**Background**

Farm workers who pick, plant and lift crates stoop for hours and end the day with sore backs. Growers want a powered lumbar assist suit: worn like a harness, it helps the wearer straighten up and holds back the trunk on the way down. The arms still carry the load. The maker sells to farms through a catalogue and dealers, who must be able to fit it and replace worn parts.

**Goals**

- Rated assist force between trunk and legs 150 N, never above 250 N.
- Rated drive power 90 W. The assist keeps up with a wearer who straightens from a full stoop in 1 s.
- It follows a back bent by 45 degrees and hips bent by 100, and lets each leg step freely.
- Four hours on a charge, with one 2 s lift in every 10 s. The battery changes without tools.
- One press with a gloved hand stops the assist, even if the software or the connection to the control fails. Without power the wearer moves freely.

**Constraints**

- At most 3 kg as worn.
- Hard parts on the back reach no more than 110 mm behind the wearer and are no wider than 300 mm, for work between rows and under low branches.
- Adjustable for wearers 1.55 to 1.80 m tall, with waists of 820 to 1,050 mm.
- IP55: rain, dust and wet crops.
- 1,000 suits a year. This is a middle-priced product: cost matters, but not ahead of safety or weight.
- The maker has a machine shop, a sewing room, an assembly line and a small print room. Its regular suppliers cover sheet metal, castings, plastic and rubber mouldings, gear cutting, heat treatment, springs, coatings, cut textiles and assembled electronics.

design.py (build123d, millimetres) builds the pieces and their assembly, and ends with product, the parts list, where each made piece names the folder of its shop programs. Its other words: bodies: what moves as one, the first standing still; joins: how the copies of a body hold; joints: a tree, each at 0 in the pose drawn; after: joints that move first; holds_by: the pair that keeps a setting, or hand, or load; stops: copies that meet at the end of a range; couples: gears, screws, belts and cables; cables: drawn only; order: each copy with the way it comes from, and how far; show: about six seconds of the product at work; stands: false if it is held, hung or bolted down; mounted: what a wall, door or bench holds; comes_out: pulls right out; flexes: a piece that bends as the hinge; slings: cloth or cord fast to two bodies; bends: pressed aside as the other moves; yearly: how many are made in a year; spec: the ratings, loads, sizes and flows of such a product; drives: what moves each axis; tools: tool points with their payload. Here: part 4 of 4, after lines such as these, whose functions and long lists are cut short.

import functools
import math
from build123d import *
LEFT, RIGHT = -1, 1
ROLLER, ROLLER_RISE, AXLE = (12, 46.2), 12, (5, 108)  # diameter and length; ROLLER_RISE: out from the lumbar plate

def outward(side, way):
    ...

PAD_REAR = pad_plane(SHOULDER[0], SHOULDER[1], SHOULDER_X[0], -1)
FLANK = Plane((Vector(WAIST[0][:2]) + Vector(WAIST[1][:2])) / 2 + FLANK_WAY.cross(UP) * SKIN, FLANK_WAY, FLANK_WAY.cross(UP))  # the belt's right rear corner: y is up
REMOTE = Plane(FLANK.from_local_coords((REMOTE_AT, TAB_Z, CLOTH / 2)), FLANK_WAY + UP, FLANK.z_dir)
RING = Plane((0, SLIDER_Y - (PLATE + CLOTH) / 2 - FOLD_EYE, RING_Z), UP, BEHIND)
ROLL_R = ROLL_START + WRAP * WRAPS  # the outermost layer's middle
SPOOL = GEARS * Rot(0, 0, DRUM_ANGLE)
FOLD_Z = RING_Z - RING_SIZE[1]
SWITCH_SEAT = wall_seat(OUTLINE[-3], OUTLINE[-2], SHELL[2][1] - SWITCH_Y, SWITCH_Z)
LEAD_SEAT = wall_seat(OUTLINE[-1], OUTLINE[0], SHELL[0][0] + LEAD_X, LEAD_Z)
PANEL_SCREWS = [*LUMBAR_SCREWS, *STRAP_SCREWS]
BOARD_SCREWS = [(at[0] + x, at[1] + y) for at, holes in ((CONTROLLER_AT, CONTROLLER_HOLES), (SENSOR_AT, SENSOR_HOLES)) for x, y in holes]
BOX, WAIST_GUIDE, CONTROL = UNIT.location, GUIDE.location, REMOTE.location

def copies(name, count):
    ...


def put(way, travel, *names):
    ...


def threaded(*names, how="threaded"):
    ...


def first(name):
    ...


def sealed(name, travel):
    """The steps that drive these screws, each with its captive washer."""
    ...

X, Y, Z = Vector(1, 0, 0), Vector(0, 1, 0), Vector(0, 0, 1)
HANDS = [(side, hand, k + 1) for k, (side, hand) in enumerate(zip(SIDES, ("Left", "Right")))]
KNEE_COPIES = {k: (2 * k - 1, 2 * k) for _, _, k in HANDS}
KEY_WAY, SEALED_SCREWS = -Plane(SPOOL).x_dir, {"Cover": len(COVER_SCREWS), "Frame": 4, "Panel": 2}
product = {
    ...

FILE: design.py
    # To change the drive belt, which comes ready sewn with its slider: open the ring; take off the cover, whose screws a driver reaches through the harness, lift out the belt guide, pull the hood's plug and undo the anchor screw.
    # The drive unit comes off the harness after the lead's plug, the ring and six screws; the hand control after two more. The winch comes out of the unit whole after four.
    "order": [
        {"group": "motor", "steps": [{"put": ["Motor stator-1", "Motor rotor-1"]}, put(-X, 15, "Motor pinion-1"), put(Z, 5, "Set screw-1")]},
        {"group": "layshaft", "steps": [first("Layshaft-1"), put(X, 16, "First wheel-1")]},
        {"group": "drum shaft", "steps": [first("Drum shaft-1"), put(KEY_WAY, 6, "Wheel key-1"), put(-X, 20, "Output wheel-1"), put(-X, 5, "Encoder magnet-1")]},
        {"group": "lid", "steps": [first("Gear lid-1"), put(X, 10, "Lid bearing outer-1", "Lid bearing inner-1"), put(X, 10, "Layshaft bearing outer-2", "Layshaft bearing inner-2")]},
        # Washers and bonded seals come captive on their screws
        *({"group": f"{name.lower()} screw {k + 1}", "steps": [first(f"{name} screw-{k + 1}"), put(-Y, 12, f"{name} washer-{k + 1}")]} for name, count in SEALED_SCREWS.items() for k in range(count)),
        {"group": "cover", "steps": [first("Cover-1"), put(Z, 8, "Neck seal-1")]},
        {"group": "winch", "steps": [
            first("Gear frame-1"), put(-X, 30, "Drum bearing outer-1", "Drum bearing inner-1"), put(-X, 30, "Layshaft bearing outer-1", "Layshaft bearing inner-1"),
            put(-X, 10, *copies("Dowel", 2)), put(X, 20, "@motor"), put(-X, 32, *copies("Motor screw", 3)),
            # Drum shaft and lid are pressed home against a tube anvil, which backs the drum bearing's inner ring through the seal's empty seat
            put(-X, 30, "@layshaft"), put(-X, 75, "@drum shaft"), put(-X, 12, "@lid"), put(-X, 12, *copies("Lid screw", 4)),
            put(X, 46, "Shaft seal-1"),  # greased, over a fitting sleeve on the shaft, before the drum's key goes in
            put(X, 10, "Hood seal-1"), put(KEY_WAY, 20, "Drum key-1"), put(X, 44, "Drum-1"), put(Plane(SPOOL).y_dir, 12, "Drum screw-1"),
            put(X, 52, "Drum hood-1"), put(X, 12, *copies("Hood screw", 2)), put(-Z, 6, "Duct seal-1"),
            put(-X, 6, *copies("Encoder spacer", 2)), put(-X, 6, "Encoder board-1"), put(-X, 14, *copies("Encoder screw", 2)),
            put(-X, 6, "Brake resistor-1", "Thermal cut-out-1"), put(-X, 20, *copies("Resistor screw", 4))]},
        {"group": "drive unit", "steps": [
            first("Base-1"), put(Y, 14, *copies("Panel insert", len(PANEL_SCREWS)), *copies("Latch insert", 2)), put(Y, 60, "Battery pad-1"),
            *(step for way, washer, part, nut in zip((Plane(BOX * wall.location).z_dir for wall in (SWITCH_SEAT, LEAD_SEAT)), copies("O-ring", 2), ("Power switch-1", "Lead socket-1"), ("Switch nut-1", "Socket nut-1"))
              for step in (put(way, 10, washer), put(way, 26, part), put(-way, 22, nut))),
            put(-Y, 70, "@winch"), *sealed("Frame", 14), put(-Y, 50, "Controller board-1", "Sensor board-1"), put(-Y, 50, *copies("Board screw", len(BOARD_SCREWS))),
            put(-Y, 10, "Contact seal-1"), put(-Y, 20, "Battery contacts-1"), put(-Y, 10, *copies("Contact screw", 2)),
            put(-Y, 40, "Gasket-1"), put(-Y, 40, "Belt guide-1"),
            # The slider stays outside. The drum is turned until its pocket faces the hood's window; the belt goes in anchor eye first, through the guide's slot and the window, is anchored through the plug's hole, and is then wound in
            put(-Z, 10, "Ring slider-1"), *threaded("Drive belt-1", how="wound"), put(X, 50, "Anchor screw-1"), put(X, 6, "Hood plug-1"),
            put(-Y, 70, "@cover"), *sealed("Cover", 45)]},
        *({"group": f"{hand.lower()} shoulder", "steps": [
            first(f"{hand} shoulder foam-1"), *threaded(*(f"{hand} shoulder {layer}-1" for layer in ("face", "lining", "binding", "webbing")), how="wound"),  # the layers are laminated flat and curved together
            put(PAD_REAR.z_dir, 10, f"Shoulder lock-{k}"), *threaded(f"{hand} shoulder tab-1", f"{hand} shoulder strap-1"),
            put(-Y, 10, f"Brace lock-{k}"), *threaded(f"{hand} upper brace-1")]} for side, hand, k in HANDS),
        {"group": "back", "steps": [
            first("Back plate-1"), put(Y, 5, "Back panel-1"), put(Y, 14, "Back pad-1"), put(Y, 5, "Back lining-1"), put(Y, 10, *copies("Side binding", 2)), put(Y, 10, *copies("Side band", 2)),
            put(Y, 20, "@left shoulder"), put(Y, 20, "@right shoulder"), put(Y, 6, *copies("Strap clamp", 2)), put(Y, 14, "Upper pad-1"), put(Y, 5, "Upper lining-1"), put(-PAD_REAR.z_dir, 10, "Hanging loop-1")]},
        {"group": "control back", "steps": [first("Control back-1"), put(REMOTE.z_dir, 14, "Control gasket-1")]},
        {"group": "hand control", "steps": [
            first("Control case-1"), put(-REMOTE.x_dir, 6, "Grommet-1"), *(put(-REMOTE.z_dir, 25, copy) for copy in ("Stop key-1", "Start key-1", "Control board-1")), *threaded("Cable stop-1"),
            put(-REMOTE.z_dir, 14, "@control back"), put(-REMOTE.z_dir, 5, *copies("Control seal", 2)), put(-REMOTE.z_dir, 22, *copies("Control screw", 2)),
            put(-REMOTE.z_dir, 5, "Pull tab-2"), put(-REMOTE.z_dir, 5, *copies("Control washer", 2)), put(-REMOTE.z_dir, 12, *copies("Tab screw", 2))]},
        {"group": "roller", "steps": [first("Roller axle-1"), *(put(X * side, 56, f"Belt roller-{k}") for side, _, k in HANDS)]},
        {"group": "lumbar", "steps": [first("Lumbar plate-1"), put(-Y, 10, "Waist guide-1"), put(Y, 16, *copies("Guide screw", 4)), put(-Y, 30, "@roller")]},
        {"group": "sleeves", "steps": [first("Cross strap-1"), put(Y, 14, *copies("Belt sleeve", 2)), *threaded(*copies("Cap rivet", 2))]},  # a rivet's two halves are pressed together
        {"group": "seat", "steps": [first("Hip strap-1"), put(-Y, 10, "Left hip panel-1", "Right hip panel-1"), put(-Y, 20, "@sleeves")]},
        *({"group": f"{hand.lower()} knee", "steps": [
            first(f"Knee pad-{k}"), put(-Y, 20, *(f"Knee loop-{n}" for n in KNEE_COPIES[k])), *threaded(*(f"{name}-{n}" for name in ("Knee tab", "Knee strap") for n in KNEE_COPIES[k])),
            *threaded(f"Knee yoke-{k}", how="wound"), put(-Y, 10, f"Leg buckle socket-{k}", f"Leg buckle plug-{k}"), *threaded(f"Buckle strap-{k}"),
            put(X * side, 10, f"Side lock-{k}"), *threaded(f"Knee hanger-{k}")]} for side, hand, k in HANDS),
        first("Waist foam-1"), *threaded("Waist face-1", "Waist lining-1", how="wound"),  # laminated like the shoulder pads

        put(-Y, 20, "@lumbar"), put(-Z, 130, "@seat"),
        *(step for side, _, k in HANDS for step in (put(X * side, 10, f"Hip pad-{k}"), put(outward(side, FLANK.z_dir), 30, f"Brace gusset-{k}"))),
        put(outward(LEFT, FLANK.z_dir), 10, "Pull tab-1"), put(FLANK.z_dir, 10, "@hand control"),
        put(Z, 40, "@back"), *threaded("Left lower brace-1", "Right lower brace-1"),
        put(-Z, 100, "@left knee"), put(-Z, 100, "@right knee"), *threaded(*copies("Side strap", 2), *copies("Leg belt", 2), "Leg belt fold-1", *copies("Strap keeper", 4)),
        put(Y, 10, "Chest buckle socket-1", "Chest buckle plug-1"), put(Y, 10, "Waist buckle socket-1", "Waist buckle plug-1"), *threaded(*copies("Chest strap", 2), *copies("Waist strap", 2)),
        # All sewing is done before the drive unit goes on; the opened ring is hooked into its belt's eye and the fold, and the battery goes in last
        put(-Y, 20, "@drive unit"), *sealed("Panel", 20), put(Y, 20, *copies("Clamp screw", 4)), put(Plane(BOX * LEAD_SEAT.location).z_dir, 10, "Lead plug-1"),
        put(-Y, 24, "Ring-1", "Ring roller-1"), put(-Y, 24, "Guide cap-1"), put(-Y, 14, *copies("Cap screw", 4)),
        put(Y, 70, "Battery-1"), put(Y, 14, *copies("Battery latch", 2)), put(Y, 14, *copies("Latch spring", 2)), put(Y, 18, *copies("Latch screw", 2)),
    ],
    "show": [
        {"move": {"stoop": 40, "left hip": 50, "right hip": 50, "drum": 200, **dict.fromkeys(("left roller", "right roller"), round(200 * ROLL_R / (ROLLER[0] / 2)))}, "seconds": 2},
        {"move": {"stoop": 0, "left hip": 0, "right hip": 0, "drum": 0, "left roller": 0, "right roller": 0}, "seconds": 2},
        {"move": {"left hip": 22, "ring roller": 500}, "seconds": 0.6},
        {"move": {"left hip": 0, "right hip": 22, "ring roller": -500}, "seconds": 0.8},
        {"move": {"right hip": 0, "ring roller": 0}, "seconds": 0.6},
    ],
    "tools": [{"on": "Ring-1", "at": [0, RING.origin.Y, FOLD_Z], "payload_kg": 15}],  # the suit carries nothing: this is the belt's rated pull
    "spec": {"grams": 2640, "volts": 21.6, "watts": 90, "ip": 55, "run_hours": 4, "size": [None, None, 1020], "loads": [{"on": "Ring-1", "newtons": 250}, {"joint": "drum", "newton_metres": 4}]},  # the mass is an estimate
    "stands": False,
    "mounted": ["Waist lining-1"],  # it is worn, and borne by shoulders, waist and knees
}
